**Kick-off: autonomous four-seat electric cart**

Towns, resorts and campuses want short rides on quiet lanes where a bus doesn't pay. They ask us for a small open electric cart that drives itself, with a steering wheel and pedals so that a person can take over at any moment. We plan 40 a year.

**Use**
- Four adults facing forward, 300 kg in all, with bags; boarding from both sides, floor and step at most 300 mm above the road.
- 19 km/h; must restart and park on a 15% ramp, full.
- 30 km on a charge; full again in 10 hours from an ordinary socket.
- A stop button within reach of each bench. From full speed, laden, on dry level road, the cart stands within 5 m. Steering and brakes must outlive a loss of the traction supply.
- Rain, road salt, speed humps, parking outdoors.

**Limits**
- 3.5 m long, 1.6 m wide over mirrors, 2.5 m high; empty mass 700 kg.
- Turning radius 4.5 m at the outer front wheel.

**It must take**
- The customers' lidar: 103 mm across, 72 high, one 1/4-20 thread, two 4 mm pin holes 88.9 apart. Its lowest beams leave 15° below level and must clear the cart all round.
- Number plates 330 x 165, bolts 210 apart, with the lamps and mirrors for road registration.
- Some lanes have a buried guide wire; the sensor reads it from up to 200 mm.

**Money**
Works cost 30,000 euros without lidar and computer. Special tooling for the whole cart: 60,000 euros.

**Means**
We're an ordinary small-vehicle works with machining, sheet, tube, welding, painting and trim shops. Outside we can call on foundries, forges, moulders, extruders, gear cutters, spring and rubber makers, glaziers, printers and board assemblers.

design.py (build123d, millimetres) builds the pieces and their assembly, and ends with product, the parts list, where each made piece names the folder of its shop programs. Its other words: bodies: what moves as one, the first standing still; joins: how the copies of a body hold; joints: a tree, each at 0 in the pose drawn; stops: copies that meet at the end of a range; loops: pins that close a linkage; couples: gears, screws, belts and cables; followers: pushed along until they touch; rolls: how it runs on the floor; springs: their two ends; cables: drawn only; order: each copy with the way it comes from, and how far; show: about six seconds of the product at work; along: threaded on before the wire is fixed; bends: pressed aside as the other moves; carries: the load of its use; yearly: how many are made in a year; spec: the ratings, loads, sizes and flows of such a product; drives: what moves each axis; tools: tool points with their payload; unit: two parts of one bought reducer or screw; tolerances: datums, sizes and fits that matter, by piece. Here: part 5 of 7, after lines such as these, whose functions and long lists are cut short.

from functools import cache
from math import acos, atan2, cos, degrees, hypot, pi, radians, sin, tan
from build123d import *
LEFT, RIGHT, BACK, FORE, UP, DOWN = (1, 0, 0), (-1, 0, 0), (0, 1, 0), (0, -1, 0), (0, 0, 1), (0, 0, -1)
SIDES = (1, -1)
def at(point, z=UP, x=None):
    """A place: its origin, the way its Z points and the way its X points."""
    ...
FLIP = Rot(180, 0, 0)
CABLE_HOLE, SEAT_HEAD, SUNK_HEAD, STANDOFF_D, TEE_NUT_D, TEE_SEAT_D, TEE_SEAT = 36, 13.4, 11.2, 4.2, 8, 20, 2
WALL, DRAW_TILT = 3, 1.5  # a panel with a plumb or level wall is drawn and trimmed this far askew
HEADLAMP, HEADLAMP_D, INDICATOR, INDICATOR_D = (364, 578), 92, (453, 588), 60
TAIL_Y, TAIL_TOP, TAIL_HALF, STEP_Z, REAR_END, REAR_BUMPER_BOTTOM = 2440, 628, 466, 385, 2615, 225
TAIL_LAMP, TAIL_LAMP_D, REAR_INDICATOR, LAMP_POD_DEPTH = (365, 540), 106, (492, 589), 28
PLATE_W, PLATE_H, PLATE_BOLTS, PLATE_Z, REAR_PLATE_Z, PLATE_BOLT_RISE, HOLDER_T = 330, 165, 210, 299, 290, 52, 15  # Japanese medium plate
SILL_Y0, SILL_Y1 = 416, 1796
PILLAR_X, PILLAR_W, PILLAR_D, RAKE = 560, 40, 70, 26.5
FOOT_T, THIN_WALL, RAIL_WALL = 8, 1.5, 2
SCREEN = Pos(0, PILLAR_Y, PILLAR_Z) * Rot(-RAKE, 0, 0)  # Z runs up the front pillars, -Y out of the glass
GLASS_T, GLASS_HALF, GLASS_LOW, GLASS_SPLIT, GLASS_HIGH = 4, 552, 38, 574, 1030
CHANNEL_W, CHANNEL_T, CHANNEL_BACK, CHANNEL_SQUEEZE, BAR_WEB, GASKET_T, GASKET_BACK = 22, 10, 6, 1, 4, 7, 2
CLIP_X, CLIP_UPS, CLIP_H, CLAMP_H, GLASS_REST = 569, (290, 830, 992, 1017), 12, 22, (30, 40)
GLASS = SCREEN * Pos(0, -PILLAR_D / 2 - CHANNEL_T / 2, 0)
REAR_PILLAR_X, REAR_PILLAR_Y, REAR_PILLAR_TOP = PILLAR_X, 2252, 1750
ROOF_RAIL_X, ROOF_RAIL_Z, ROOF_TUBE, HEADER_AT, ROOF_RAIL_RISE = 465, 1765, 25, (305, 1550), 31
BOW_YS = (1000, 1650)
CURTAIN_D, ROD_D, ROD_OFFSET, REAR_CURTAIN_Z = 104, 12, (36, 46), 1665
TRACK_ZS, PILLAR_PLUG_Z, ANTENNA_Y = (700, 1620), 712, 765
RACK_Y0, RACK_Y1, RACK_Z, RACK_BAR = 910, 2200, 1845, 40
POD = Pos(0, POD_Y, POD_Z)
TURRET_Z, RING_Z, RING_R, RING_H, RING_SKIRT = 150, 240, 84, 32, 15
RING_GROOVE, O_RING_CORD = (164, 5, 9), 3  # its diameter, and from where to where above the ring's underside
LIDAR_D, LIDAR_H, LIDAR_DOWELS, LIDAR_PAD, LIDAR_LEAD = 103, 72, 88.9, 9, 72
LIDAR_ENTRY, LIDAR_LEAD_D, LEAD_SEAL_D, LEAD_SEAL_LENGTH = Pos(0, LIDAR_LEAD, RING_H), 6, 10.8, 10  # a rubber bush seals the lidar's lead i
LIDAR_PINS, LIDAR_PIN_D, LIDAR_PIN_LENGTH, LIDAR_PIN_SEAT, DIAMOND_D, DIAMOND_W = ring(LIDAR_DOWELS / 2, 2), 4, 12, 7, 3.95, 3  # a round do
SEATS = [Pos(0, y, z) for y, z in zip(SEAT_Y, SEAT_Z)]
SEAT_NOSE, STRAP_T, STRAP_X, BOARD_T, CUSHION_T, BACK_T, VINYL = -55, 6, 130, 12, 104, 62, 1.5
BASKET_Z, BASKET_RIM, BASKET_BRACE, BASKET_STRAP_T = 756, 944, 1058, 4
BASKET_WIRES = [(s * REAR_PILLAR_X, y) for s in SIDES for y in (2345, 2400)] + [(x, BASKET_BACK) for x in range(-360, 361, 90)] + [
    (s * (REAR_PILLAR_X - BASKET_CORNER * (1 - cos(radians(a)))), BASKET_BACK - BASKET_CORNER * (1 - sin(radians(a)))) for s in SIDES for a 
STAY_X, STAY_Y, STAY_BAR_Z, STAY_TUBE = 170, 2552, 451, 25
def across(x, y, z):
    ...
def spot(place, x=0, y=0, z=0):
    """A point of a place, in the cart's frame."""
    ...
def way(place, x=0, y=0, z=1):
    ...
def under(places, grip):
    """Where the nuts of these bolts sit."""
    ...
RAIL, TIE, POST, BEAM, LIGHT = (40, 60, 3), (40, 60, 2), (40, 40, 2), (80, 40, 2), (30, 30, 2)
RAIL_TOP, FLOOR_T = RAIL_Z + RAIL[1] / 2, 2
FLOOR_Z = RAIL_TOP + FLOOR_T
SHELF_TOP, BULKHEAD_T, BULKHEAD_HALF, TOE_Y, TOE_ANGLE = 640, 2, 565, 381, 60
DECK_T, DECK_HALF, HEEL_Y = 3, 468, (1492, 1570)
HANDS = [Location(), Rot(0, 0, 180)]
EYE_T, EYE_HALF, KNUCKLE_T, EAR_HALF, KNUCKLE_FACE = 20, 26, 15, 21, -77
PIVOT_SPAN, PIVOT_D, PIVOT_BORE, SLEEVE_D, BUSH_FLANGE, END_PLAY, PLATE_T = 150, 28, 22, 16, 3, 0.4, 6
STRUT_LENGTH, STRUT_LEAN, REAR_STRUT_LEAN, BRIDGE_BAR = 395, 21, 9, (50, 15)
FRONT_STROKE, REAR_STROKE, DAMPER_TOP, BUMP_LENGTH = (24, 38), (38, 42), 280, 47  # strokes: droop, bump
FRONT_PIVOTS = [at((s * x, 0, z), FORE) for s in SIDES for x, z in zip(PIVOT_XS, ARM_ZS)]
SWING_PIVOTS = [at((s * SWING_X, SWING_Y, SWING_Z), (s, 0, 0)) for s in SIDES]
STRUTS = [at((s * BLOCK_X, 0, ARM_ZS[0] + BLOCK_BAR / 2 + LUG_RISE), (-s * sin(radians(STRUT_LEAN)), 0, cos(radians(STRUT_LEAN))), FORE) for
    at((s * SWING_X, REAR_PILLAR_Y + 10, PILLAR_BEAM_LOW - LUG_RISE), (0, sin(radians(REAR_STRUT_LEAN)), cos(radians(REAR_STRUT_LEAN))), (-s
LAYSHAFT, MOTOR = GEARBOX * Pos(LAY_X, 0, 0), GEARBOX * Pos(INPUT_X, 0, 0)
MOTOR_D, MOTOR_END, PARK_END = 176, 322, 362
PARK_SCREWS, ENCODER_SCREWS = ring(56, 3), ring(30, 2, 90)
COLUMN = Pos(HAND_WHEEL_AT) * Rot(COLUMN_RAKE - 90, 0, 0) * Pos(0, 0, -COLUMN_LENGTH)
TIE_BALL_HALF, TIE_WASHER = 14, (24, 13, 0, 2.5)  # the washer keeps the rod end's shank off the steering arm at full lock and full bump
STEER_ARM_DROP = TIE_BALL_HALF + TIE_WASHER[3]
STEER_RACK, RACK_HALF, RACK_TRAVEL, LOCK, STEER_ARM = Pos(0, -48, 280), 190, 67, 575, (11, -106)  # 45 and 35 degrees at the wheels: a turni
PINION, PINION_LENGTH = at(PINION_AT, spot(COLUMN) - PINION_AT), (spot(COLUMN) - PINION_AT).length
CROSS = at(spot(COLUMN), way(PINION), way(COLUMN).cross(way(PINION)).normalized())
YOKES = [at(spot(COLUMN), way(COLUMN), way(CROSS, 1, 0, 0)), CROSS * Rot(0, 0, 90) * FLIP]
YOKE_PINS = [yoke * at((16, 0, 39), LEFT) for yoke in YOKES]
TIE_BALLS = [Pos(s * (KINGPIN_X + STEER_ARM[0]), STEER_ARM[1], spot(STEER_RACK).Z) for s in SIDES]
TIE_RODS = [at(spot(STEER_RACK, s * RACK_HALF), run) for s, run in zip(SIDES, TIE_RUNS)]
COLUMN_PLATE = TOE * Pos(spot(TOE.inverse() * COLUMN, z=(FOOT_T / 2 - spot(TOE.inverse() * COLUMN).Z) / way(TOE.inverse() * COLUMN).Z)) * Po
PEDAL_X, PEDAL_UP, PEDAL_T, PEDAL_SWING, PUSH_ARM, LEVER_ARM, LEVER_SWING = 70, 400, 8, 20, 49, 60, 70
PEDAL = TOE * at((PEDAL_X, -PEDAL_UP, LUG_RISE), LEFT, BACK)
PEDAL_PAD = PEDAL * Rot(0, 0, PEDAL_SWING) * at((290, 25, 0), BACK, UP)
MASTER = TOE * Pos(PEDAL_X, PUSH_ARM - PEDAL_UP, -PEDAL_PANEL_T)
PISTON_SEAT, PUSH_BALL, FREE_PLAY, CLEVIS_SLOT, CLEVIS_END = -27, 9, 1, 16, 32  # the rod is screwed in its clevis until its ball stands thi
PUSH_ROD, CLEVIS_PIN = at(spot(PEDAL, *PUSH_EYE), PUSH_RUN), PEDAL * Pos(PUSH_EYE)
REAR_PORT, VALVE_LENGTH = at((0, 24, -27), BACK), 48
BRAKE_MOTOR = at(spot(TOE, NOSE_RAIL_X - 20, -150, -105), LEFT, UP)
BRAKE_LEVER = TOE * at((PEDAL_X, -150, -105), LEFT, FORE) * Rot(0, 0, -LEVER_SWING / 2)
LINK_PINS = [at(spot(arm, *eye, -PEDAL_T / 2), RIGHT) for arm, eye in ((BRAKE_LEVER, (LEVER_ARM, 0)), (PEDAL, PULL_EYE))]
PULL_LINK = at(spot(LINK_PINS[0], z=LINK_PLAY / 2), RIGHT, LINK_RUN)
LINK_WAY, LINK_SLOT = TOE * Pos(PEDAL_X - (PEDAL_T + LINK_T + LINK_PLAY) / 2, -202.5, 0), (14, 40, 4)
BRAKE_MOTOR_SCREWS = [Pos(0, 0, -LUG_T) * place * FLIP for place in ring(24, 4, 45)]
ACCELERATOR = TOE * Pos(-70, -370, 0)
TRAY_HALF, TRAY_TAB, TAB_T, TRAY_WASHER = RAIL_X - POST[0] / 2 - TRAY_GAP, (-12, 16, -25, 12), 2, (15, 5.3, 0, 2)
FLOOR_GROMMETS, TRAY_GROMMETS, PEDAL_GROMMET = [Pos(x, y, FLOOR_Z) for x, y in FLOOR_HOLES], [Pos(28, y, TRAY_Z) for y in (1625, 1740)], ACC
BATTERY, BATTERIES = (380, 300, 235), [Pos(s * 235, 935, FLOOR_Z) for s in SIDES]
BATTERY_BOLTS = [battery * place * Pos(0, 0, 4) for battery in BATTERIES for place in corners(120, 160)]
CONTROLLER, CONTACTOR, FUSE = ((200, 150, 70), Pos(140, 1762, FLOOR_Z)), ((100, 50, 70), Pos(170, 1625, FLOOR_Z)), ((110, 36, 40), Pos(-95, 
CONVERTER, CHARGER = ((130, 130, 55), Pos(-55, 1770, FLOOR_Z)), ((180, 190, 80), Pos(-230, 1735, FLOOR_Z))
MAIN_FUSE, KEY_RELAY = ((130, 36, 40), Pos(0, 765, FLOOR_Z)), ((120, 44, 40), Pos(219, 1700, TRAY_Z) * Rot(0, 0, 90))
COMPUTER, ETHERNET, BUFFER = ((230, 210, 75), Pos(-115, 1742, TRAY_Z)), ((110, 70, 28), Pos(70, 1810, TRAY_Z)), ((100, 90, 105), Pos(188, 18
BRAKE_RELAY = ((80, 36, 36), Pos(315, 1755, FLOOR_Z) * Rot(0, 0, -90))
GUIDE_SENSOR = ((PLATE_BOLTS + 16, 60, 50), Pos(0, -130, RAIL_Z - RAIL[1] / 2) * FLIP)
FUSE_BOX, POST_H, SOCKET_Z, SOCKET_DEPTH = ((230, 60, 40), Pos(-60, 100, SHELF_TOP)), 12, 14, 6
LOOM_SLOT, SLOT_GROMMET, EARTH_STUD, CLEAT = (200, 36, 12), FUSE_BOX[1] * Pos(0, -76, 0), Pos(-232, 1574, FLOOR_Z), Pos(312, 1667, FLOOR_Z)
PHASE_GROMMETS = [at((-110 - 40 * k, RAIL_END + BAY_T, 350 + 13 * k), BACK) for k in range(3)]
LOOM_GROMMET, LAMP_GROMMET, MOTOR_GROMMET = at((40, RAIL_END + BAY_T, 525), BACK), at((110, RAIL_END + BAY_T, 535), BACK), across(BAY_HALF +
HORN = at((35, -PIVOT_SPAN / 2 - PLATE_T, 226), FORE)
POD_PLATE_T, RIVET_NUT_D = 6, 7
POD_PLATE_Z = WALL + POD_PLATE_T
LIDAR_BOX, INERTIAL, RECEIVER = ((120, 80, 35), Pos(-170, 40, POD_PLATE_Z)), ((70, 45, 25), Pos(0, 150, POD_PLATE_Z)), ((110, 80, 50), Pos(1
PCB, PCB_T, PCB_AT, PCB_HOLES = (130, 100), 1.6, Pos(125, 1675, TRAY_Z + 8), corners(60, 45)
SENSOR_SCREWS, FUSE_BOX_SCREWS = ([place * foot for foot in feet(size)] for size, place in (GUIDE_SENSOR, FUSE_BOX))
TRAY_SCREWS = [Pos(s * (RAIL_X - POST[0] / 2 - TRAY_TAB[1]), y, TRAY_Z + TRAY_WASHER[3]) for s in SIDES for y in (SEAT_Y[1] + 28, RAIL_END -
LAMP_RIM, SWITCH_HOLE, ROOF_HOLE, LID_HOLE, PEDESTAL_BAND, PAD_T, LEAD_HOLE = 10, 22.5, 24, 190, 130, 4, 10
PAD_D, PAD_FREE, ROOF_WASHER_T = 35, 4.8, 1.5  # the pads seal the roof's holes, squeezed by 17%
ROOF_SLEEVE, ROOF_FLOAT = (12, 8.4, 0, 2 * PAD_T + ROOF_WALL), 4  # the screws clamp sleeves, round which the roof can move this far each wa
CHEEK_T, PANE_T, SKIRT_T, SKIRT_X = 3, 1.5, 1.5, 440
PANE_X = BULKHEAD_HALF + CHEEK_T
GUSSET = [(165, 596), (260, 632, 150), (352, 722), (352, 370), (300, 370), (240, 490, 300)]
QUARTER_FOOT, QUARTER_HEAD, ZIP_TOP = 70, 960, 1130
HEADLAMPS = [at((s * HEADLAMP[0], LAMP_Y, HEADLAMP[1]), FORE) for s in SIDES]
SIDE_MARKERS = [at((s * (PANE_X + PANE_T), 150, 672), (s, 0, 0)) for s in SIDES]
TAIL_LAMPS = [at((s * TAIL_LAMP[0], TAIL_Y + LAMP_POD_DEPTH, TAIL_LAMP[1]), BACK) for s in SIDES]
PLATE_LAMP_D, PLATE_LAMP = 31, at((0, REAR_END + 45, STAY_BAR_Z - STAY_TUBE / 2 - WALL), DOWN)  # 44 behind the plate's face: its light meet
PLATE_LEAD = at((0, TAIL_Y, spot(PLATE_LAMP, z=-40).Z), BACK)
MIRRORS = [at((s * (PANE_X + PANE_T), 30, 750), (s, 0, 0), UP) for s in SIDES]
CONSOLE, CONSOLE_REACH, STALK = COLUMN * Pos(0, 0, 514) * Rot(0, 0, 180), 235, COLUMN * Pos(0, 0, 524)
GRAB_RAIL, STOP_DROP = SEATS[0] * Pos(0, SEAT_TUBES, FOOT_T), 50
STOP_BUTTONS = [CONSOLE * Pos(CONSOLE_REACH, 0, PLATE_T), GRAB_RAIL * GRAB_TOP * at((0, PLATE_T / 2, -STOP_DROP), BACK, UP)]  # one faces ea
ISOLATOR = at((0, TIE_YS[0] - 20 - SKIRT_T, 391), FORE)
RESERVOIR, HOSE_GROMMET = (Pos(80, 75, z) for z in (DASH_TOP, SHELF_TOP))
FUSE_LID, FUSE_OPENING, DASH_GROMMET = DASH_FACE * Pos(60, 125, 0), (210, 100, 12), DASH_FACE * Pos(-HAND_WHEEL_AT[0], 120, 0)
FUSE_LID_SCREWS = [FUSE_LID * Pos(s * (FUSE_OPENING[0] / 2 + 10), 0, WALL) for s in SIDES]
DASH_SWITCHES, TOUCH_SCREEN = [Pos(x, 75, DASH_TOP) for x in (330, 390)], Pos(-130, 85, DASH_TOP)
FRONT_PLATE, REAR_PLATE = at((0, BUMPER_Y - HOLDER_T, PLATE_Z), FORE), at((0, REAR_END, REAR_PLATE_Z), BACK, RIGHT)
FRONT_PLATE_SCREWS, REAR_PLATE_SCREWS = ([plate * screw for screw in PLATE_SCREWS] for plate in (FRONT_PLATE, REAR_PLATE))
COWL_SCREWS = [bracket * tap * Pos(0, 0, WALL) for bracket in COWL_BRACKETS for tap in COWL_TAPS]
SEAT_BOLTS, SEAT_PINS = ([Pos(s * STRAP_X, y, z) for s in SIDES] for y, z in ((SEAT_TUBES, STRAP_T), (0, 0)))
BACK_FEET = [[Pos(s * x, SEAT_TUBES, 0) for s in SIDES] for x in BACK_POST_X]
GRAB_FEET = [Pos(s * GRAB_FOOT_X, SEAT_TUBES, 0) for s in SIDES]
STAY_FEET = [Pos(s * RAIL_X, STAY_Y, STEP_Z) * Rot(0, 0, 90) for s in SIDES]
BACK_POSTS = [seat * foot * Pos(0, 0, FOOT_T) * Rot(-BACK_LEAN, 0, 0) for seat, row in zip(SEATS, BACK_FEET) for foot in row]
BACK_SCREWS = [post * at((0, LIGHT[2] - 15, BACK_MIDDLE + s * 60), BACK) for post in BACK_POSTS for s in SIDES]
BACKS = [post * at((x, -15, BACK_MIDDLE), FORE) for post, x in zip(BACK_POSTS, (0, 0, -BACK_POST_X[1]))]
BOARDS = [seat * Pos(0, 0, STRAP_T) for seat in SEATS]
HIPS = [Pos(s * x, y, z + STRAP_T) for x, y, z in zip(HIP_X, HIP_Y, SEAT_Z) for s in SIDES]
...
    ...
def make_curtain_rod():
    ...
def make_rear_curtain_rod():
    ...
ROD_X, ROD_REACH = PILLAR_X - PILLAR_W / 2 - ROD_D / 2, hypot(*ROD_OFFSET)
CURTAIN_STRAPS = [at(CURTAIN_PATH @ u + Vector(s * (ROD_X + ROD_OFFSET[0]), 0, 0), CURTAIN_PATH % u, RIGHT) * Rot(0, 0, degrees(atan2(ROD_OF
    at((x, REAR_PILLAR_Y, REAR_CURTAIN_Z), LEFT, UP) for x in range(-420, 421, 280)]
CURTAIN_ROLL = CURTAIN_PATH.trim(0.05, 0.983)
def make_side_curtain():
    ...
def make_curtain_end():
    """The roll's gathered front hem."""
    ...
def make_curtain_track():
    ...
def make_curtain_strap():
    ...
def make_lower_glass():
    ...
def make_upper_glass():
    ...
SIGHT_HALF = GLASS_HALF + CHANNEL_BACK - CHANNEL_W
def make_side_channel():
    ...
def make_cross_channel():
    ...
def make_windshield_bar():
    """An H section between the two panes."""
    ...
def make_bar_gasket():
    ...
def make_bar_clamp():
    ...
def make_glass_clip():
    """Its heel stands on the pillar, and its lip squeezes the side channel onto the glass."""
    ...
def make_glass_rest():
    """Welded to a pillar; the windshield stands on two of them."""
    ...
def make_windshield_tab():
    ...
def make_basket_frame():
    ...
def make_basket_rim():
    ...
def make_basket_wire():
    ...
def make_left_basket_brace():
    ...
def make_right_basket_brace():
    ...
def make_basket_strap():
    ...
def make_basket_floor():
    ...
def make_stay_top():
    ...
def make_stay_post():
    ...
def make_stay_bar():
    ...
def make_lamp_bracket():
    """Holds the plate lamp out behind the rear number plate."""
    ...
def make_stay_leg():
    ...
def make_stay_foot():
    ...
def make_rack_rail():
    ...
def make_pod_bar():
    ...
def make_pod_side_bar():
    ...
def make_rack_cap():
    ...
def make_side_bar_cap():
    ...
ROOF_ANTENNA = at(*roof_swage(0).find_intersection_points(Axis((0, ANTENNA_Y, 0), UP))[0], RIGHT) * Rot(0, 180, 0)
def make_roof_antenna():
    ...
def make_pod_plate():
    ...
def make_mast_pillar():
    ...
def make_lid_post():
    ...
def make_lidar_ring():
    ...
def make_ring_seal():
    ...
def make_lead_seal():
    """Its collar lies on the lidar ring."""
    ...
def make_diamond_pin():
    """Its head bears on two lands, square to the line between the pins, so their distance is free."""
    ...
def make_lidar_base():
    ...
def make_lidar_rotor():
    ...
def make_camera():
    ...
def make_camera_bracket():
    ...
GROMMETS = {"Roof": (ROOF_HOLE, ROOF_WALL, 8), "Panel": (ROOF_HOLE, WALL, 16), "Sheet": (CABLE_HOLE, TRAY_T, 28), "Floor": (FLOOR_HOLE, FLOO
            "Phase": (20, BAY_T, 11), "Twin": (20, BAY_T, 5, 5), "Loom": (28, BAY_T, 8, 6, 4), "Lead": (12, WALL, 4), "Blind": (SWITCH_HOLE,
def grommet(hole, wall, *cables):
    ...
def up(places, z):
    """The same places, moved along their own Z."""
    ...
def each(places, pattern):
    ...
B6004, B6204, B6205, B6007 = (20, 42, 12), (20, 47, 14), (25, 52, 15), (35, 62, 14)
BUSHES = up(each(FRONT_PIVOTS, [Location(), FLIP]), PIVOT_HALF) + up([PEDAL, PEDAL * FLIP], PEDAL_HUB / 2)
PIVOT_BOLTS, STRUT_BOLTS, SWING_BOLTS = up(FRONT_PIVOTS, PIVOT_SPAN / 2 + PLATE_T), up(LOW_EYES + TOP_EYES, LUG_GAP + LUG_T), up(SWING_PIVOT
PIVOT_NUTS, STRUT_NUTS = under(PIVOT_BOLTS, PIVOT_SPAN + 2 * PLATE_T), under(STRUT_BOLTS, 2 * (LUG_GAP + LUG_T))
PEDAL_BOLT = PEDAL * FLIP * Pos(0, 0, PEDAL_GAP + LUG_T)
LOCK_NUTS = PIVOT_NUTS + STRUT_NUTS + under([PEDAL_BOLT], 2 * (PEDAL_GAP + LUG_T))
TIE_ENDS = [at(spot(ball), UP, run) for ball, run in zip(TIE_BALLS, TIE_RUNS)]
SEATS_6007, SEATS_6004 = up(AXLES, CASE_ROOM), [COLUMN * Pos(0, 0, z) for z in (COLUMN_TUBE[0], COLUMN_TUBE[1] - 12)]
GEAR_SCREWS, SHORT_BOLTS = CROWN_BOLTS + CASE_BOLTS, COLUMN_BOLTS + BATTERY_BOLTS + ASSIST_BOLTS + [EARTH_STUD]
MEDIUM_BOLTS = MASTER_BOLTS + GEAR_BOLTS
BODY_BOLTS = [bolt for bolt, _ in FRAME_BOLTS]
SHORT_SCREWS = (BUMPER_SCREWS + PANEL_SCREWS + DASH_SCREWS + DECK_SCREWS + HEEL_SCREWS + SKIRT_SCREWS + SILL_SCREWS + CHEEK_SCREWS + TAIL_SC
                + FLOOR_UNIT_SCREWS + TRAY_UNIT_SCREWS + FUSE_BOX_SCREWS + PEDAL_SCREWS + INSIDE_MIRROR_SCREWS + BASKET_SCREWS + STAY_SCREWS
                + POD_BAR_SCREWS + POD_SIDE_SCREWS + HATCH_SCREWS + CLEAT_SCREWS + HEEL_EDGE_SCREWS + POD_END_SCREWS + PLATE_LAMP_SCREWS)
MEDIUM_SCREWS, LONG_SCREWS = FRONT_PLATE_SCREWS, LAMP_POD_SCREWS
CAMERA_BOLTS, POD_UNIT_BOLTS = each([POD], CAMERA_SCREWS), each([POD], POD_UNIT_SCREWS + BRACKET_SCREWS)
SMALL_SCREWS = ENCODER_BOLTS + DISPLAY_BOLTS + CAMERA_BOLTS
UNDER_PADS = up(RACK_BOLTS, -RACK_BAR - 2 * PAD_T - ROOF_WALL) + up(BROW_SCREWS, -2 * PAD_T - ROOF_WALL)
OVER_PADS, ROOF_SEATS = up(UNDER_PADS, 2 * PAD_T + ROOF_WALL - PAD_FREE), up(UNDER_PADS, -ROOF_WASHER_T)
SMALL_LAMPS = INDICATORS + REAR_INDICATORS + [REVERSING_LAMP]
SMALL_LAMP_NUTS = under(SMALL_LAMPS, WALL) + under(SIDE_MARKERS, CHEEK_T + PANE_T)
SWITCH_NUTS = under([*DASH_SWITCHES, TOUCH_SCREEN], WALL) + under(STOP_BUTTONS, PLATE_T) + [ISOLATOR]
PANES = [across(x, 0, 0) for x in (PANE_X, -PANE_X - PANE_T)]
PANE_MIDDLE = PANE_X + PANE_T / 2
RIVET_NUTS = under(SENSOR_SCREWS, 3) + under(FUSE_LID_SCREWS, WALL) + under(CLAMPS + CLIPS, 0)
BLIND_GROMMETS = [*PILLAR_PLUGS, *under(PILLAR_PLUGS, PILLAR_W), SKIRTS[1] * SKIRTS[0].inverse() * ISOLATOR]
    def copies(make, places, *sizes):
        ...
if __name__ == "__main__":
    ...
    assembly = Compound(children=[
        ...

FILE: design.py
        MOTOR * make_parking_brake(),  # Parking brake-1
        MOTOR * make_parking_brake_disc(),  # Parking brake disc-1
        *copies(cap_screw, each(up([MOTOR], PARK_END), PARK_SCREWS), 6, 50),  # Parking brake screw
        MOTOR * make_motor_encoder(),  # Motor encoder-1

        STEER_RACK * make_rack_housing(),  # Rack housing-1
        STEER_RACK * make_rack_bar(),  # Rack bar-1
        PINION * make_steering_pinion(),  # Steering pinion-1

        *copies(make_tie_rod, TIE_RODS),  # Tie rod
        *copies(make_bellows, [STEER_RACK * at((0, 0, 0), (s, 0, 0)) for s in SIDES]),  # Bellows
        *copies(cap_screw, MEDIUM_BOLTS, 8, 20),  # Medium bolt
        *copies(rod_end, TIE_ENDS, 24, 34, 12, 18, 50, 12),  # Tie rod end
        *copies(joint_ball, TIE_BALLS, 24, 12, TIE_BALL_HALF),  # Tie ball
        *copies(sleeve, up(TIE_BALLS, -STEER_ARM_DROP), *TIE_WASHER),  # Tie washer
        *copies(nut, each(TIE_ENDS, [at((-50, 0, 0), RIGHT)]), 12, 6),  # Toe nut
        *copies(hex_bolt, up(TIE_BALLS, TIE_BALL_HALF), 12, 60),  # Tie bolt
        *copies(nut, under(TIE_BALLS, STEER_ARM_DROP + KNUCKLE_T) + up([COLUMN], 603), 12, 10.8, 18, 3.6),  # Steering nut
        PINION * make_assist_case(),  # Steering motor-1
        PINION * make_assist_shaft(),  # Steering motor shaft-1
        *copies(make_joint_yoke, YOKES),  # Joint yoke
        CROSS * make_joint_cross(),  # Joint cross-1
        *copies(sleeve, up(YOKE_PINS, -32), 6, 0, 0, 32),  # Yoke pin
        COLUMN * make_column_tube(),  # Column tube-1
        COLUMN_PLATE * make_column_flange(),  # Column flange-1
        COLUMN * make_column_shaft(),  # Column shaft-1
        *copies(inner_ring, SEATS_6004, *B6004),  # Inner ring 6004
        *copies(outer_ring, SEATS_6004, *B6004),  # Outer ring 6004
        COLUMN * Pos(6.5, 0, 580.5) * parallel_key(6, 6, 25),  # Column key-1
        COLUMN * make_hand_wheel(),  # Steering wheel-1
        COLUMN * Pos(0, 0, 599) * sleeve(24, 13, 0, 4),  # Column washer-1
        *copies(cap_screw, SHORT_BOLTS, 8, 16),  # Short bolt

        PEDAL * Pos(0, 0, -PEDAL_T / 2) * make_brake_pedal(),  # Brake pedal-1
        PEDAL_PAD * make_pedal_plate(),  # Pedal plate-1
        PEDAL_PAD * Pos(0, 0, 4) * make_pedal_rubber(),  # Pedal rubber-1
        PEDAL * make_pedal_hub(),  # Pedal hub-1
        PEDAL * make_pedal_sleeve(),  # Pedal sleeve-1
        PEDAL_BOLT * hex_bolt(10, 80),  # Pedal bolt-1
        MASTER * make_master_cylinder(),  # Master cylinder-1
        MASTER * make_brake_piston(),  # Brake piston-1
        PUSH_ROD * make_push_rod(),  # Push rod-1
        PUSH_ROD * make_clevis(),  # Clevis-1
        under([PUSH_ROD], CLEVIS_END)[0] * nut(8, 4),  # Clevis nut-1
        CLEVIS_PIN * make_clevis_pin(),  # Clevis pin-1
        CLEVIS_PIN * Pos(0, 0, CLIP_GROOVE[0]) * make_clevis_clip(),  # Clevis clip-1
        MASTER * REAR_PORT * make_proportioning_valve(),  # Proportioning valve-1
        PULL_LINK * make_pull_link(),  # Pull link-1
        *copies(make_link_pin, LINK_PINS),  # Link pin
        *copies(nut, under(LINK_PINS, PEDAL_T), 8, 6.8, 13, 2.4),  # Link nut
        LINK_WAY * Pos(0, 0, -BULKHEAD_T) * FLIP * make_link_seal(),  # Link seal-1
        BRAKE_MOTOR * make_brake_motor(),  # Brake motor-1
        *copies(cap_screw, each([BRAKE_MOTOR], BRAKE_MOTOR_SCREWS), 5, 16),  # Brake motor screw
        BRAKE_LEVER * make_brake_motor_shaft(),  # Brake motor shaft-1
        BRAKE_LEVER * Pos(0, 0, -PEDAL_T / 2) * make_brake_lever(),  # Brake lever-1
        BRAKE_LEVER * FLIP * Pos(0, 0, PEDAL_T / 2) * sleeve(18, 6.4, 0, 1.6),  # Lever washer-1
        BRAKE_LEVER * FLIP * Pos(0, 0, PEDAL_T / 2 + 1.6) * cap_screw(6, 12),  # Lever screw-1
        ACCELERATOR * make_accelerator_base(),  # Accelerator base-1
        ACCELERATOR * ACCELERATOR_PIVOT * make_accelerator_pedal(),  # Accelerator pedal-1

        *copies(make_battery, BATTERIES),  # Battery
        *copies(nut, under(BATTERY_BOLTS, 4 + FLOOR_T) + under([EARTH_STUD], FLOOR_T), 8, 6.8, 13, 2.4),  # Floor nut
        CLEAT * make_cable_cleat(),  # Cable cleat-1
        HEEL * make_service_hatch(),  # Service hatch-1
        INLET * round_lamp(INDICATOR_D, 6),  # Charging inlet-1
        under([INLET], DECK_T)[0] * lamp_nut(INDICATOR_D),  # Inlet nut-1
        CONTROLLER[1] * electric_unit(CONTROLLER[0], CONTROLLER_POSTS),  # Motor controller-1
        CONTACTOR[1] * electric_unit(CONTACTOR[0], PAIR_POSTS),  # Contactor-1
        MAIN_FUSE[1] * electric_unit(MAIN_FUSE[0], MAIN_FUSE_POSTS),  # Main fuse-1
        ISOLATOR * make_isolator(),  # Isolator-1
        FUSE[1] * electric_unit(FUSE[0], list(FUSE_POSTS.values())),  # Branch fuse-1
        KEY_RELAY[1] * electric_unit(KEY_RELAY[0], list(RELAY_POSTS.values())),  # Key relay-1
        CONVERTER[1] * electric_unit(CONVERTER[0], CONVERTER_POSTS),  # Converter-1
        CHARGER[1] * electric_unit(CHARGER[0], fins=True),  # Charger-1
        make_electronics_tray(),  # Electronics tray-1
        *copies(sleeve, up(TRAY_SCREWS, -TRAY_WASHER[3]), *TRAY_WASHER),  # Tray washer
        BRAKE_RELAY[1] * electric_unit(BRAKE_RELAY[0], TIMER_POSTS),  # Brake relay-1
        COMPUTER[1] * electric_unit(COMPUTER[0], fins=True),  # Computer-1
        ETHERNET[1] * electric_unit(ETHERNET[0]),  # Ethernet hub-1
        BUFFER[1] * electric_unit(BUFFER[0], PAIR_POSTS),  # Buffer battery-1
        GUIDE_SENSOR[1] * electric_unit(GUIDE_SENSOR[0]),  # Guide sensor-1
        *copies(cap_screw, SENSOR_SCREWS, 5, 16),  # Sensor screw
        *copies(sleeve, RIVET_NUTS, RIVET_NUT_D, 5, 0, 12),  # Rivet nut
        FUSE_BOX[1] * electric_unit(FUSE_BOX[0], FUSE_BOX_POSTS),  # Fuse box-1
        PCB_AT * make_interface_board(),  # Interface board-1
        *copies(sleeve, each(up([PCB_AT], -10), PCB_HOLES), STANDOFF_D, 3, 0, 10),  # Standoff
        *copies(cap_screw, each(up([PCB_AT], PCB_T), PCB_HOLES), 3, 8),  # Board screw
        *copies(panel_switch, STOP_BUTTONS, [(18, 18), (40, 30)]),  # Stop button
        CONSOLE * make_stop_console(),  # Stop console-1
        STOP_BUTTONS[1] * Pos(0, 0, -PLATE_T) * make_stop_plate(),  # Stop plate-1
        STALK * make_stalk_switch(),  # Stalk switch-1
        HORN * make_horn(),  # Horn-1
        under([HORN], PLATE_T)[0] * nut(8, 6.8, 13, 2.4),  # Horn nut-1
        RESERVOIR * make_reservoir(),  # Reservoir-1
        under([RESERVOIR], WALL)[0] * lamp_nut(INDICATOR_D),  # Reservoir nut-1
        DASH_SWITCHES[0] * panel_switch([(24, 24)]),  # Direction switch-1
        DASH_SWITCHES[1] * panel_switch([(16, 14)]),  # Key switch-1
        TOUCH_SCREEN * make_touch_screen(),  # Touch screen-1
        *copies(nut, SWITCH_NUTS, 22, 5, 27),  # Switch nut
        DISPLAY * make_display(),  # Display-1
        *copies(round_lamp, HEADLAMPS, HEADLAMP_D, 16),  # Headlamp
        *copies(lamp_nut, under(HEADLAMPS, WALL), HEADLAMP_D),  # Headlamp nut
        *copies(round_lamp, TAIL_LAMPS, TAIL_LAMP_D, 10),  # Tail lamp
        *copies(lamp_nut, under(TAIL_LAMPS, WALL), TAIL_LAMP_D),  # Tail lamp nut
        *copies(round_lamp, SMALL_LAMPS, INDICATOR_D, 7),  # Signal lamp
        *copies(round_lamp, SIDE_MARKERS, INDICATOR_D, 7),  # Side marker
        *copies(lamp_nut, SMALL_LAMP_NUTS, INDICATOR_D),  # Signal lamp nut

        make_cowl(),  # Cowl-1
        make_front_bumper(),  # Front bumper-1
        make_left_side_panel(),  # Left side panel-1
        make_right_side_panel(),  # Right side panel-1
        make_left_arch_trim(),  # Left arch trim-1
        make_right_arch_trim(),  # Right arch trim-1
        make_dash(),  # Dash-1
        FUSE_LID * make_fuse_lid(),  # Fuse lid-1
        SEATS[0] * make_pedestal_top(),  # Pedestal top-1
        *copies(make_pedestal_skirt, SKIRTS),  # Pedestal skirt
        make_rear_deck(),  # Rear deck-1
        make_tail_panel(),  # Tail panel-1
        make_rear_bumper(),  # Rear bumper-1
        LAMP_PODS * make_left_lamp_pod(),  # Left lamp pod-1
        LAMP_PODS * make_right_lamp_pod(),  # Right lamp pod-1
        Pos(0, 0, FLOOR_Z) * make_floor_mat(),  # Floor mat-1
        *copies(make_sill, SILLS),  # Sill
        *copies(make_sill_cap, each(SILLS, [Location(), Pos(0, 0, SILL_Y1 - SILL_Y0 - WALL)])),  # Sill cap
        *copies(make_dash_cheek, [across(x, 0, 0) for x in (BULKHEAD_HALF, -PANE_X)]),  # Dash cheek
        *copies(make_quarter_gusset, PANES),  # Quarter gusset
        *copies(make_quarter_pane, PANES),  # Quarter pane
        *copies(make_quarter_channel, [SCREEN * at((s * PANE_MIDDLE, PILLAR_D / 2 + 3, QUARTER_FOOT), UP, FORE) for s in SIDES]),  # Quarter channel
        *copies(make_quarter_edging, [at((s * PANE_MIDDLE, GUSSET[2][0], 450), UP, BACK) for s in SIDES]),  # Quarter edging
        *copies(make_mirror, MIRRORS),  # Mirror
        *copies(button_screw, REAR_PLATE_SCREWS + COWL_SCREWS + each(up([POD], TURRET_Z), LID_POSTS) + FUSE_LID_SCREWS, 5, 12),  # Button screw
        *copies(nut, under(REAR_PLATE_SCREWS, WALL + 1), 5, 4.7, 8, 1.5),  # Plate nut
        *copies(nut, under(MIRRORS, CHEEK_T + PANE_T), 8, 6.8, 13, 2.4),  # Mirror nut
        INSIDE_MIRROR * make_inside_mirror(),  # Inside mirror-1
        *copies(make_number_plate, [FRONT_PLATE, REAR_PLATE]),  # Number plate
        FRONT_PLATE * Pos(0, 0, -HOLDER_T) * make_plate_holder(),  # Plate holder-1
        *copies(round_piece, [at((s * 386, REAR_END, 329), BACK) for s in SIDES], stepped(0, (58, 6), c=1)),  # Rear reflector
        *copies(plate, [at((s * (SKIRT_X + SKIRT_T / 2), 905, 347), (s, 0, 0)) for s in SIDES], centred(170, 32, 14), 7),  # Side reflector
        *copies(hex_bolt, BODY_BOLTS, 8, 25),  # Body bolt
        *copies(tapping_screw, SHORT_SCREWS, 16),  # Short screw
        *copies(tapping_screw, MEDIUM_SCREWS, 32),  # Medium screw
        *copies(tapping_screw, LONG_SCREWS, 42),  # Long screw
        *copies(cap_screw, SMALL_SCREWS, 4, 10),  # Small screw

        BOARDS[0] * make_front_seat_board(),  # Front seat board-1
        BOARDS[0] * make_front_seat_foam(),  # Front seat foam-1
        BOARDS[0] * make_front_seat_cover(),  # Front seat cover-1
        BOARDS[1] * make_rear_seat_board(),  # Rear seat board-1
        BOARDS[1] * make_rear_seat_foam(),  # Rear seat foam-1
        BOARDS[1] * make_rear_seat_cover(),  # Rear seat cover-1
        *copies(make_front_back_board, BACKS[:2]),  # Front back board
        *copies(make_front_back_foam, BACKS[:2]),  # Front back foam
        *copies(make_front_back_cover, BACKS[:2]),  # Front back cover
        BACKS[2] * make_rear_back_board(),  # Rear back board-1
        BACKS[2] * make_rear_back_foam(),  # Rear back foam-1
        BACKS[2] * make_rear_back_cover(),  # Rear back cover-1
        *copies(make_seat_strap, SEAT_STRAPS),  # Seat strap
        *copies(make_seat_pin, each(SEATS, SEAT_PINS)),  # Seat pin
        *copies(make_hip_foot, HIP_FEET),  # Hip foot
        *copies(make_front_hip_rail, HIPS[:2]),  # Front hip rail
        *copies(make_rear_hip_rail, HIPS[2:]),  # Rear hip rail
        *copies(sunk_screw, BOARD_SCREWS[0] + BOARD_SCREWS[1], 6, 16, SEAT_HEAD),  # Seat screw
        *copies(cap_screw, BACK_SCREWS, 6, 12),  # Pad screw
        *copies(make_tee_nut, under(BOARD_SCREWS[0] + BOARD_SCREWS[1], STRAP_T + BOARD_T - TEE_SEAT) + under(BACK_SCREWS, LIGHT[2] + BOARD_T - TEE_SEAT)),  # Tee nut
        GRAB_RAIL * make_grab_rail(),  # Grab rail-1
        *copies(make_foot_plate, each(SEATS[:1], BACK_FEET[0]) + each(SEATS[1:], BACK_FEET[1]) + each(SEATS[:1], GRAB_FEET)),  # Foot plate
        *copies(make_back_post, BACK_POSTS),  # Back post

        *copies(make_pillar_foot, PILLAR_FEET),  # Pillar foot
        FRONT_PILLARS[0] * make_left_front_pillar(),  # Left front pillar-1
        FRONT_PILLARS[1] * make_right_front_pillar(),  # Right front pillar-1
        *copies(make_rear_pillar, REAR_PILLARS),  # Rear pillar
        HEADER * across(PILLAR_W / 2 - PILLAR_X, 0, 0) * make_front_header(),  # Front header-1
        across(-PILLAR_W / 2 - PILLAR_X, REAR_PILLAR_Y, REAR_PILLAR_TOP + 15) * make_rear_header(),  # Rear header-1
        *copies(make_roof_rail, [Pos(s * ROOF_RAIL_X, 0, 0) for s in SIDES]),  # Roof rail
        *copies(make_roof_bow, [across(ROOF_TUBE / 2 - ROOF_RAIL_X, *place) for place in (DISPLAY_BOW, *((y, ROOF_RAIL_Z) for y in BOW_YS))]),  # Roof bow
        *copies(make_roof_spacer, ROOF_SEATS[:-2]),  # Roof spacer
        *copies(make_brow_post, ROOF_SEATS[-2:]),  # Brow post
        DISPLAY * Pos(0, 0, -HANGER_T) * make_display_hanger(),  # Display hanger-1
        *copies(make_curtain_rod, [Pos(s * ROD_X, 0, 0) for s in SIDES]),  # Curtain rod
        across(PILLAR_W / 2 - PILLAR_X, REAR_PILLAR_Y, REAR_CURTAIN_Z + ROD_REACH) * make_rear_curtain_rod(),  # Rear curtain rod-1
        *copies(make_side_curtain, [Pos(s * (ROD_X + ROD_OFFSET[0]), 0, 0) for s in SIDES]),  # Side curtain
        *copies(make_curtain_end, [Pos(s * (ROD_X + ROD_OFFSET[0]), 0, 0) * at(CURTAIN_ROLL @ 0, -(CURTAIN_ROLL % 0)) for s in SIDES]),  # Curtain end
        *copies(make_curtain_track, [at((s * (PILLAR_X + 6), REAR_PILLAR_Y - PILLAR_D / 2 - 4, TRACK_ZS[0]), UP, BACK) for s in SIDES]),  # Curtain track
        across(0, REAR_PILLAR_Y, REAR_CURTAIN_Z) * round_piece(stepped(-515, (CURTAIN_D, 515), c=8)),  # Rear curtain-1
        *copies(make_curtain_strap, CURTAIN_STRAPS),  # Curtain strap
        make_roof(),  # Roof-1
        ROOF_ANTENNA * make_roof_antenna(),  # Roof antenna-1
        *copies(make_roof_pad, UNDER_PADS + OVER_PADS),  # Roof pad
        *copies(sleeve, UNDER_PADS, *ROOF_SLEEVE),  # Roof sleeve
        *copies(sleeve, ROOF_SEATS, PAD_D, ROOF_SLEEVE[1], 0, ROOF_WASHER_T),  # Roof washer
        *copies(sleeve, BROW_SCREWS, PAD_D, ROOF_SLEEVE[1], 0, ROOF_WASHER_T),  # Brow washer
        *copies(button_screw, up(BROW_SCREWS, ROOF_WASHER_T), 8, 30),  # Brow screw
        GLASS * at((0, GLASS_T / 2, 0), FORE) * make_lower_glass(),  # Lower glass-1
        GLASS * at((0, GLASS_T / 2, 0), FORE) * make_upper_glass(),  # Upper glass-1
        *copies(make_side_channel, [GLASS * hand * Pos(GLASS_HALF, 0, GLASS_LOW - CHANNEL_BACK) for hand in HANDS]),  # Side channel
        *copies(make_cross_channel, [GLASS * at((-SIGHT_HALF, 0, z), LEFT, out) for z, out in ((GLASS_LOW, DOWN), (GLASS_HIGH, UP))]),  # Cross channel
        GLASS * at((-SIGHT_HALF, 0, GLASS_SPLIT), LEFT, UP) * make_windshield_bar(),  # Windshield bar-1
        *copies(make_bar_gasket, [GLASS * at((-SIGHT_HALF, 0, GLASS_SPLIT - s * (BAR_WEB / 2 + GASKET_BACK)), LEFT, (0, 0, s)) for s in SIDES]),  # Bar gasket
        *copies(make_bar_clamp, CLAMPS),  # Bar clamp
        *copies(button_screw, up(CLAMPS, CLAMP_H), 5, 30),  # Clamp screw
        *copies(make_glass_clip, each(CLIPS, [Rot(90, 0, 0)])),  # Glass clip
        *copies(button_screw, up(CLIPS, CLIP_H), 5, 20),  # Clip screw
        *copies(make_glass_rest, [GLASS * Pos(s * (PILLAR_X - (PILLAR_W + GLASS_REST[0]) / 2), (GLASS_REST[1] - CHANNEL_T) / 2, GLASS_LOW - CHANNEL_BACK - PLATE_T) for s in SIDES]),  # Glass rest
        GLASS * at((-40, 0, GLASS_LOW - CHANNEL_BACK), LEFT, DOWN) * make_windshield_tab(),  # Windshield tab-1

        *copies(make_basket_strap, BASKET_STRAPS),  # Basket strap
        Pos(0, 0, BASKET_Z) * make_basket_frame(),  # Basket frame-1
        Pos(0, 0, BASKET_RIM) * make_basket_rim(),  # Basket rim-1
        *copies(make_basket_wire, [Pos(x, y, BASKET_Z + 10) for x, y in BASKET_WIRES]),  # Basket wire
        make_left_basket_brace(),  # Left basket brace-1
        make_right_basket_brace(),  # Right basket brace-1
        Pos(0, 0, BASKET_FLOOR) * make_basket_floor(),  # Basket floor-1
        STAY_TOP * make_stay_top(),  # Stay top-1

        *copies(make_stay_post, [Pos(s * STAY_X, STAY_Y, STAY_BAR_Z + STAY_TUBE / 2) for s in SIDES]),  # Stay post
        STAY_BAR * make_stay_bar(),  # Stay bar-1
        Pos(0, 0, spot(PLATE_LAMP).Z) * make_lamp_bracket(),  # Lamp bracket-1
        PLATE_LAMP * round_lamp(PLATE_LAMP_D, 4),  # Plate lamp-1
        under([PLATE_LAMP], WALL)[0] * lamp_nut(PLATE_LAMP_D),  # Plate lamp nut-1
        *copies(make_stay_leg, up(STAY_FEET, FOOT_T)),  # Stay leg
        *copies(make_stay_foot, STAY_FEET),  # Stay foot

        *copies(make_rack_rail, RACK_RAILS),  # Rack rail
        *copies(cap_screw, RACK_SCREWS, 8, 30),  # Rack bolt
        *copies(make_rack_cap, each(RACK_RAILS, [FLIP, Pos(0, 0, RACK_Y1 - RACK_Y0)])),  # Rack cap
        *copies(make_pod_bar, POD_BARS),  # Pod bar
        *copies(make_pod_side_bar, POD_SIDES),  # Pod side bar
        *copies(make_side_bar_cap, each(POD_SIDES, [FLIP])),  # Side bar cap
        POD * make_pod_tray(),  # Pod tray-1
        POD * make_pod_pane(),  # Pod pane-1
        POD * make_pod_seal(),  # Pod seal-1
        POD * make_pod_lid(),  # Pod lid-1
        POD * Pos(0, 0, TURRET_Z) * make_turret(),  # Turret-1
        POD * Pos(0, 0, WALL) * make_pod_plate(),  # Pod plate-1
        *copies(make_mast_pillar, each(up([POD], POD_PLATE_Z), MASTS)),  # Mast pillar
        *copies(make_lid_post, each(up([POD], POD_PLATE_Z), LID_POSTS)),  # Lid post
        *copies(sunk_screw, under(each([POD], MASTS + LID_POSTS), -WALL), 5, 16, SUNK_HEAD),  # Mast screw
        POD * Pos(0, 0, RING_Z) * make_lidar_ring(),  # Lidar ring-1
        POD * Pos(0, 0, RING_Z - RING_SKIRT + sum(RING_GROOVE[1:]) / 2) * make_ring_seal(),  # Ring seal-1
        POD * Pos(0, 0, RING_Z) * LIDAR_ENTRY * make_lead_seal(),  # Lead seal-1
        *copies(cap_screw, each(up([POD], RING_Z + RING_H), MASTS), 5, 60),  # Ring screw
        LIDAR * make_lidar_base(),  # Lidar base-1
        LIDAR * make_lidar_rotor(),  # Lidar rotor-1
        LIDAR * sleeve(LIDAR_D - 3, LIDAR_D - 8, 18, LIDAR_H - 16),  # Lidar window-1
        LIDAR * LIDAR_PINS[0] * Pos(0, 0, -LIDAR_PIN_SEAT) * sleeve(LIDAR_PIN_D, 0, 0, LIDAR_PIN_LENGTH),  # Lidar dowel-1
        LIDAR * LIDAR_PINS[1] * Pos(0, 0, -LIDAR_PIN_SEAT) * make_diamond_pin(),  # Diamond pin-1
        POD * Pos(0, 0, RING_Z - RING_SKIRT) * FLIP * cap_screw(6.35, 63.5),  # Lidar screw-1
        POD * make_camera_bracket(),  # Camera bracket-1
        *copies(make_camera, each([POD], CAMERAS)),  # Camera
        POD * LIDAR_BOX[1] * electric_unit(LIDAR_BOX[0], hole=4.5),  # Lidar interface-1
        POD * INERTIAL[1] * electric_unit(INERTIAL[0], hole=4.5),  # Inertial unit-1
        POD * RECEIVER[1] * electric_unit(RECEIVER[0], hole=4.5),  # Satellite receiver-1
        *copies(cap_screw, POD_UNIT_BOLTS, 4, 8),  # Pod screw
        ROOF_GROMMET * grommet(*GROMMETS["Roof"]),  # Roof grommet-1
        *copies(grommet, [POD * POD_OUTLET, DECK_HOLE, DASH_GROMMET], *GROMMETS["Panel"]),  # Panel grommet
        *copies(grommet, [PEDAL_GROMMET, *TRAY_GROMMETS, HOSE_GROMMET], *GROMMETS["Sheet"]),  # Sheet grommet
        *copies(grommet, FLOOR_GROMMETS, *GROMMETS["Floor"]),  # Floor grommet
        *copies(grommet, PHASE_GROMMETS, *GROMMETS["Phase"]),  # Phase grommet
        *copies(grommet, [LAMP_GROMMET, MOTOR_GROMMET], *GROMMETS["Twin"]),  # Twin grommet
        LOOM_GROMMET * grommet(*GROMMETS["Loom"]),  # Loom grommet-1
        PLATE_LEAD * grommet(*GROMMETS["Lead"]),  # Lead grommet-1
        *copies(grommet, BLIND_GROMMETS, *GROMMETS["Blind"]),  # Blind grommet
    ])


# ---------------------------------------------------------------- The product

def n(name, *numbers):
    return [f"{name}-{k}" for k in numbers]


def first(*names):
    return nth(1, *names)


def nth(k, *names):
    return [f"{name}-{k}" for name in names]


def span(name, last, start=1):
    return n(name, *range(start, last + 1))


def lot(name, k, size):
    """The k-th set of so many copies."""
    return span(name, k * size, (k - 1) * size + 1)


def made(material, finish, *names):
    return {name: {"folder": name.lower().replace(" ", "_"), "material": material, "finish": finish} for name in names}


def bought(what, material, finish, grams, *threads):
    return {"bought": what, "material": material, "finish": finish, "grams": grams, **({"threads": [t for row in threads for t in row]} if threads else {})}


def threads(d, places, z0, z1, male=False, pitch=None):
    return [{"male": male, "d": d, "pitch": pitch or PITCH[d], "from": spot(place, z=z0), "to": spot(place, z=z1)} for place in places]


def joined(how, ones, others):
    return [[a, b, how] for a in ones for b in others]


def paired(how, ones, others):
    return [[a, b, how] for a, b in zip(ones, others)]


def put(names, side=UP, travel=60):
    return {"put": names, "from": Vector(side).normalized(), "travel": travel}


def led(names, *moves):
    return {"put": names, "path": moves}


def group(name, start, *steps):
    return {"group": name, "steps": [{"put": [start] if isinstance(start, str) else start}, *steps]}


def fitted(name, every, some=None, travel=30, side=1):
    """Steps that bring these copies of a piece in along their own Z."""
    rows = {}
    for k, place in enumerate(every):
        if some is None or any(place is one for one in some):
            rows.setdefault(tuple(round(v, 6) for v in way(place) * side), []).append(f"{name}-{k + 1}")
    return [put(names, heading, travel) for heading, names in rows.items()]


def screwed(places):
    return fitted("Short screw", SHORT_SCREWS, places, 20) + fitted("Medium screw", MEDIUM_SCREWS, places, 36) + fitted("Long screw", LONG_SCREWS, places, 46) + fitted("Small screw", SMALL_SCREWS, places, 14) + fitted(
        "Short bolt", SHORT_BOLTS, places, 20) + fitted("Gear screw", GEAR_SCREWS, places, 30) + fitted("Body bolt", BODY_BOLTS, places, 30)


def singly(places):
    return [step for place in places for step in screwed([place])]


def strut_bolts(a, b):
    return fitted("Strut bolt", STRUT_BOLTS, STRUT_BOLTS[a:b], 54) + fitted("Lock nut", LOCK_NUTS, STRUT_NUTS[a:b], 18)


def bearing(size, k):
    return nth(k, f"Inner ring {size}", f"Outer ring {size}")


def bushed(k):
    return fitted("Pivot bush", BUSHES, BUSHES[2 * k - 2:2 * k])


def joint(name, kind, on, moves, place, axis=None, **more):
    return {"name": name, "type": kind, "on": on, "moves": moves, "at": spot(place), "axis": axis or way(place), **more}


def swing(pivot, strut, stroke):
    """The angles of an arm, positive in bump, at which its damper is fully out and fully in."""
    a, b = ((spot(strut, z=z) - spot(pivot)).length for z in (0, STRUT_LENGTH))
    angle = lambda length: degrees(acos((a * a + b * b - length * length) / (2 * a * b)))
    return [round(angle(STRUT_LENGTH) - angle(STRUT_LENGTH + s * (travel - 0.05)), 2) for s, travel in zip(SIDES, stroke)]


STEEL, FRAME_STEEL, ALUMINIUM, SHEET_ALUMINIUM, SECTION_ALUMINIUM = "mild steel S235", "structural steel S355", "aluminium 6061-T6", "aluminium 5052-H32", "aluminium 6063-T6"
BLACK, WHITE, DARK, ZINC, HERE = "black paint", "white paint", "#2b2c2e plastic", "zinc steel", [Location()]
BALL_JOINT, TIE_END = "load-carrying suspension ball joint, 25 ball, press-in 34, 1:10 taper stud M12, booted, 20 kN pull-out", "rod end M12 female, sealed, wide ball"
DRUM_BRAKE, ALLOY_WHEEL = "hydraulic drum brake 160 x 36 with a 22 wheel cylinder", "alloy wheel 12 x 4.00B, 4 x 100, with valve and centre cap"
FRONT_DAMPER, REAR_DAMPER = "hydraulic damper with lower spring seat, threaded rod, bump rubber and rebound stop, 62 stroke", "hydraulic damper with lower spring seat, threaded rod, bump rubber and rebound stop, 80 stroke"
DAMPER_BUSH, ARM_BUSH = "bonded rubber bush 10 x 26 x 25 with steel sleeve", "bonded rubber bush 12 x 40 x 60 with steel sleeve"
DIFFERENTIAL, TRACTION_MOTOR = "open differential, bevel planetary gearbox, 500 N m", "AC induction motor 48 V 3.5 kW, 14 N m, 40 N m peak, 2400 rpm"
PARKING_BRAKE, STEERING_GEAR = "spring-applied motor brake 12 V 28 W, 40 N m", "steering rack set, 42 mm a turn, with tie rods and bellows"
STEERING_MOTOR, UNIVERSAL = "power steering motor 12 V 360 W with 16:1 worm gearbox, driver, torque and absolute angle sensors", "universal joint 20 bore, 120 N m"
MASTER_CYLINDER, BRAKE_ACTUATOR = "tandem master cylinder 19 mm with return spring, feed chamber and pressure switch", "servo motor 12 V 100 W with 49:1 planetary gearbox, encoder, and driver with a floating two-wire run input"
THROTTLE, LIDAR_UNIT = "accelerator pedal 0-5 V with return spring", "16-channel spinning lidar 12 V 8 W with its direct-drive motor"
SIDE_CURTAIN = "golf car side rain curtain, rolled"
HAND_NAMES = ((1, "left", 1), (2, "right", -1))
SCREEN_PILLARS = first("Left front pillar", "Right front pillar")
FRONT_SWING, REAR_SWING = swing(FRONT_PIVOTS[0], STRUTS[0], FRONT_STROKE), swing(SWING_PIVOTS[0], STRUTS[2], REAR_STROKE)

PIECES = {
    **made(FRAME_STEEL, BLACK, "Front tie", "Main rail", "Side rail", "Cross tie", "Outrigger", "Nose rail", "Spine rail", "Floor bearer", "Nose post", "Bumper iron", "Bumper beam", "Dash beam", "Toe rail",
           "Seat post", "Front nose tube", "Front back tube", "Rear post", "Upper rail", "Rear nose tube", "Rear back tube", "Beam riser", "Pillar beam", "Tail tie", "Drop post", "Step arm", "Floor",
           "Pedal panel", "Bulkhead rib", "Suspension plate", "Swing lug", "Lug", "Lower leg", "Upper leg", "Wishbone block", "Lower eye", "Upper eye", "Strut bridge", "Strut saddle", "Strut lug",
           "Brake plate", "Lower ear", "Upper ear", "Spindle", "Steering arm", "Axle tube", "Axle end", "Axle flange", "Swing eye",
           "Axle lug", "Trailing arm", "Knee brace", "Brake pedal", "Column flange", "Seat strap", "Hip foot", "Front hip rail", "Rear hip rail", "Foot plate", "Back post", "Display hanger", "Stop console"),
    **made(STEEL, BLACK, "Bulkhead", "Bay wall", "Tray tab", "Cowl bracket", "Cowl former", "Actuator bracket", "Pivot tube", "Pedal hub", "Column tube", "Pedal plate", "Basket strap", "Basket frame", "Basket rim", "Basket wire",
           "Left basket brace", "Right basket brace", "Basket floor", "Curtain rod", "Rear curtain rod", "Front header", "Roof rail", "Roof bow", "Roof spacer", "Brow post", "Frame boss"),
    **made("PVC", "black plastic", "Cable liner", "Lead liner", "Outlet liner"),
    **made(FRAME_STEEL, WHITE, "Pillar foot", "Left front pillar", "Right front pillar", "Rear pillar", "Rear header", "Glass rest"),
    **made(FRAME_STEEL, "#8d8f92 paint", "Grab rail", "Stop plate"),
    **made(STEEL, ZINC, "Pivot sleeve", "Pedal sleeve", "Brake lever", "Pull link"),
    **made("steel C45", "blackened steel", "Front hub", "Rear hub", "Column shaft"),
    **made("alloy steel 42CrMo4", "steel", "Input shaft", "Layshaft", "Lay gear", "Final gear", "Half shaft"),
    **made("spring steel", BLACK, "Front spring", "Coil spring"),
    **made("acetal (POM)", "black plastic", "Pivot bush"),
    **made(ALUMINIUM, "aluminium", "Left gear case", "Right gear case", "Mast pillar", "Lid post", "Pod plate", "Stay foot"),
    **made(ALUMINIUM, "#2f8fd0 paint", "Lidar ring"),
    **made(SECTION_ALUMINIUM, "aluminium", "Stay top", "Stay post", "Stay bar", "Stay leg", "Rack rail", "Pod bar", "Pod side bar"),
    **made(SECTION_ALUMINIUM, "#2b2c2e paint", "Sill", "Windshield bar", "Glass clip"),
    **made(SHEET_ALUMINIUM, "#2b2c2e paint", "Sill cap"),
    **made(SHEET_ALUMINIUM, "aluminium", "Electronics tray", "Camera bracket"),
    **made(SHEET_ALUMINIUM, BLACK, "Pedestal skirt", "Rear deck", "Service hatch", "Lamp bracket"),
    **made(SHEET_ALUMINIUM, "#f0c93c paint", "Number plate"),
    **made("ASA", "white plastic", "Cowl", "Left side panel", "Right side panel", "Roof", "Pod tray", "Pod lid", "Quarter gusset"),
    **made("ASA", DARK, "Front bumper", "Left arch trim", "Right arch trim", "Dash", "Pedestal top", "Tail panel", "Rear bumper", "Dash cheek", "Plate holder", "Fuse lid"),
    **made("PA12", "black plastic", "Left lamp pod", "Right lamp pod", "Bar clamp"),
    **made("PA12", WHITE, "Turret"),
    **made(SECTION_ALUMINIUM, WHITE, "Windshield tab"),
    **made("PET", "clear", "Quarter pane"),
    **made("acrylic", "clear", "Pod pane"),
    **made("rubber EPDM", "black rubber", "Floor mat", "Pedal rubber", "Link seal", "Side channel", "Cross channel", "Quarter channel", "Quarter edging", "Bar gasket", "Curtain track"),
    **made("rubber EPDM", "white rubber", "Roof pad"),
    **made("plywood", "plywood", "Front seat board", "Rear seat board"),
    **made("plywood", WHITE, "Front back board", "Rear back board"),
    **made("foam", "#e6dfc4 plastic", "Front seat foam", "Rear seat foam", "Front back foam", "Rear back foam"),
    **made("fabric", "#efece4 plastic", "Front seat cover", "Rear seat cover", "Front back cover", "Rear back cover"),  # vinyl-coated stretch fabric
    **made("FR4", "green plastic", "Interface board"),
    **{name: {"bought": what} for name, what in {
        "Pivot bolt": "ISO4017 M10x180", "Strut bolt": "ISO4017 M10x50", "Pedal bolt": "ISO4017 M10x80", "Lock nut": "ISO7040 M10", "Joint nut": "ISO7040 M12", "Swing bolt": "ISO4017 M12x90", "Swing nut": "ISO7040 M12",
        "Backplate screw": "ISO4762 M8x12", "Flange screw": "ISO4762 M10x30", "Axle dowel": "ISO2338 8x20", "Case dowel": "ISO2338 6x20", "Oil plug": "ISO4017 M12x16",
        "Gear screw": "ISO4762 M8x25", "Motor screw": "ISO4762 M8x160", "Parking brake screw": "ISO4762 M6x50", "Medium bolt": "ISO4762 M8x20", "Toe nut": "ISO4035 M12",
        "Tie bolt": "ISO4017 M12x60", "Tie washer": "ISO7089 M12", "Steering nut": "ISO7040 M12", "Short bolt": "ISO4762 M8x16", "Lever screw": "ISO4762 M6x12",
        "Standoff": "STANDOFF M3x10", "Board screw": "ISO4762 M3x8", "Mirror nut": "ISO7040 M8", "Floor nut": "ISO7040 M8", "Button screw": "ISO7380 M5x12", "Plate nut": "ISO7040 M5",
        "Body bolt": "ISO4017 M8x25", "Short screw": "TAPPING 4.8x16", "Medium screw": "TAPPING 4.8x32",
        "Long screw": "TAPPING 4.8x42", "Small screw": "ISO4762 M4x10", "Seat screw": "ISO10642 M6x16", "Pad screw": "ISO4762 M6x12", "Brow screw": "ISO7380 M8x30", "Rack bolt": "ISO4762 M8x30", "Mast screw": "ISO10642 M5x16",
        "Ring screw": "ISO4762 M5x60", "Lidar dowel": "ISO2338 4x12", "Pod screw": "ISO4762 M4x8", "Brake motor screw": "ISO4762 M5x16", "Sensor screw": "ISO4762 M5x16",
        "Clamp screw": "ISO7380 M5x30", "Clip screw": "ISO7380 M5x20", "Horn nut": "ISO7040 M8", "Link nut": "ISO7040 M8", "Clevis nut": "ISO4035 M8", "Clevis clip": "DIN6799 6", "Ring seal": "ORING 164x3",
        **{f"{side} ring {size}": f"BEARING {size}" for side in ("Inner", "Outer") for size in (6004, 6204, 6205)}}.items()},
    "Inner ring 6007": bought("ball bearing 6007, 35 x 62 x 14", "bearing steel 100Cr6", "steel", 55),
    "Outer ring 6007": bought("ball bearing 6007, 35 x 62 x 14", "bearing steel 100Cr6", "steel", 100),
    **{f"{side} ring {size}": bought(f"taper roller bearing {size}, {bore} x {d} x {width}", "bearing steel 100Cr6", "steel", grams)
       for size, (bore, d, width, *_), weights in ((30204, B30204, (82, 42)), (30205, B30205, (102, 52))) for side, grams in zip(("Inner", "Outer"), weights)},
    "Bearing shim": bought("shim ring DIN 988 20 x 28 x 0.5", "steel", "steel", 1),
    "Hub seal": bought("radial shaft seal 32 x 52 x 7", "rubber NBR", "black rubber", 16),
    "Grease cap": bought("hub grease cap 47", STEEL, ZINC, 42),
    "Eye bush": bought(DAMPER_BUSH, "rubber NR", "black rubber", 8),
    "Eye sleeve": bought(DAMPER_BUSH, "steel", ZINC, 19),
    "Swing bush": bought(ARM_BUSH, "rubber NR", "black rubber", 55),
    "Swing sleeve": bought(ARM_BUSH, "steel", ZINC, 93),
    "Tee nut": bought("pronged tee nut M6 x 9", STEEL, ZINC, 4, threads(6, HERE, -9, 1.5)),
    "Rivet nut": bought("knurled flush rivet nut M5 for a 7 hole", STEEL, ZINC, 2, threads(5, HERE, 0, 12)),
    "Yoke pin": bought("spring pin ISO 8752 6 x 32", "spring steel", "blackened steel", 5),  # slotted, and sprung into its hole
    "Breather": bought("gear case breather M12", "brass C360", "brass", 25, threads(12, HERE, -12, 0, True)),
    "Cable cleat": bought("cable clamp for two 5 mm leads", "PA6", "black plastic", 12),
    "Slot grommet": bought("grommet strip for a 2 wall", "rubber EPDM", "black rubber", 14),
    "Charging inlet": bought("mains inlet 100-240 V 16 A with fuse, earth pin and cap, IP65", "PA6", "black plastic", 70, threads(INDICATOR_D - LAMP_RIM - 1, HERE, -13, 0, True, 2)),
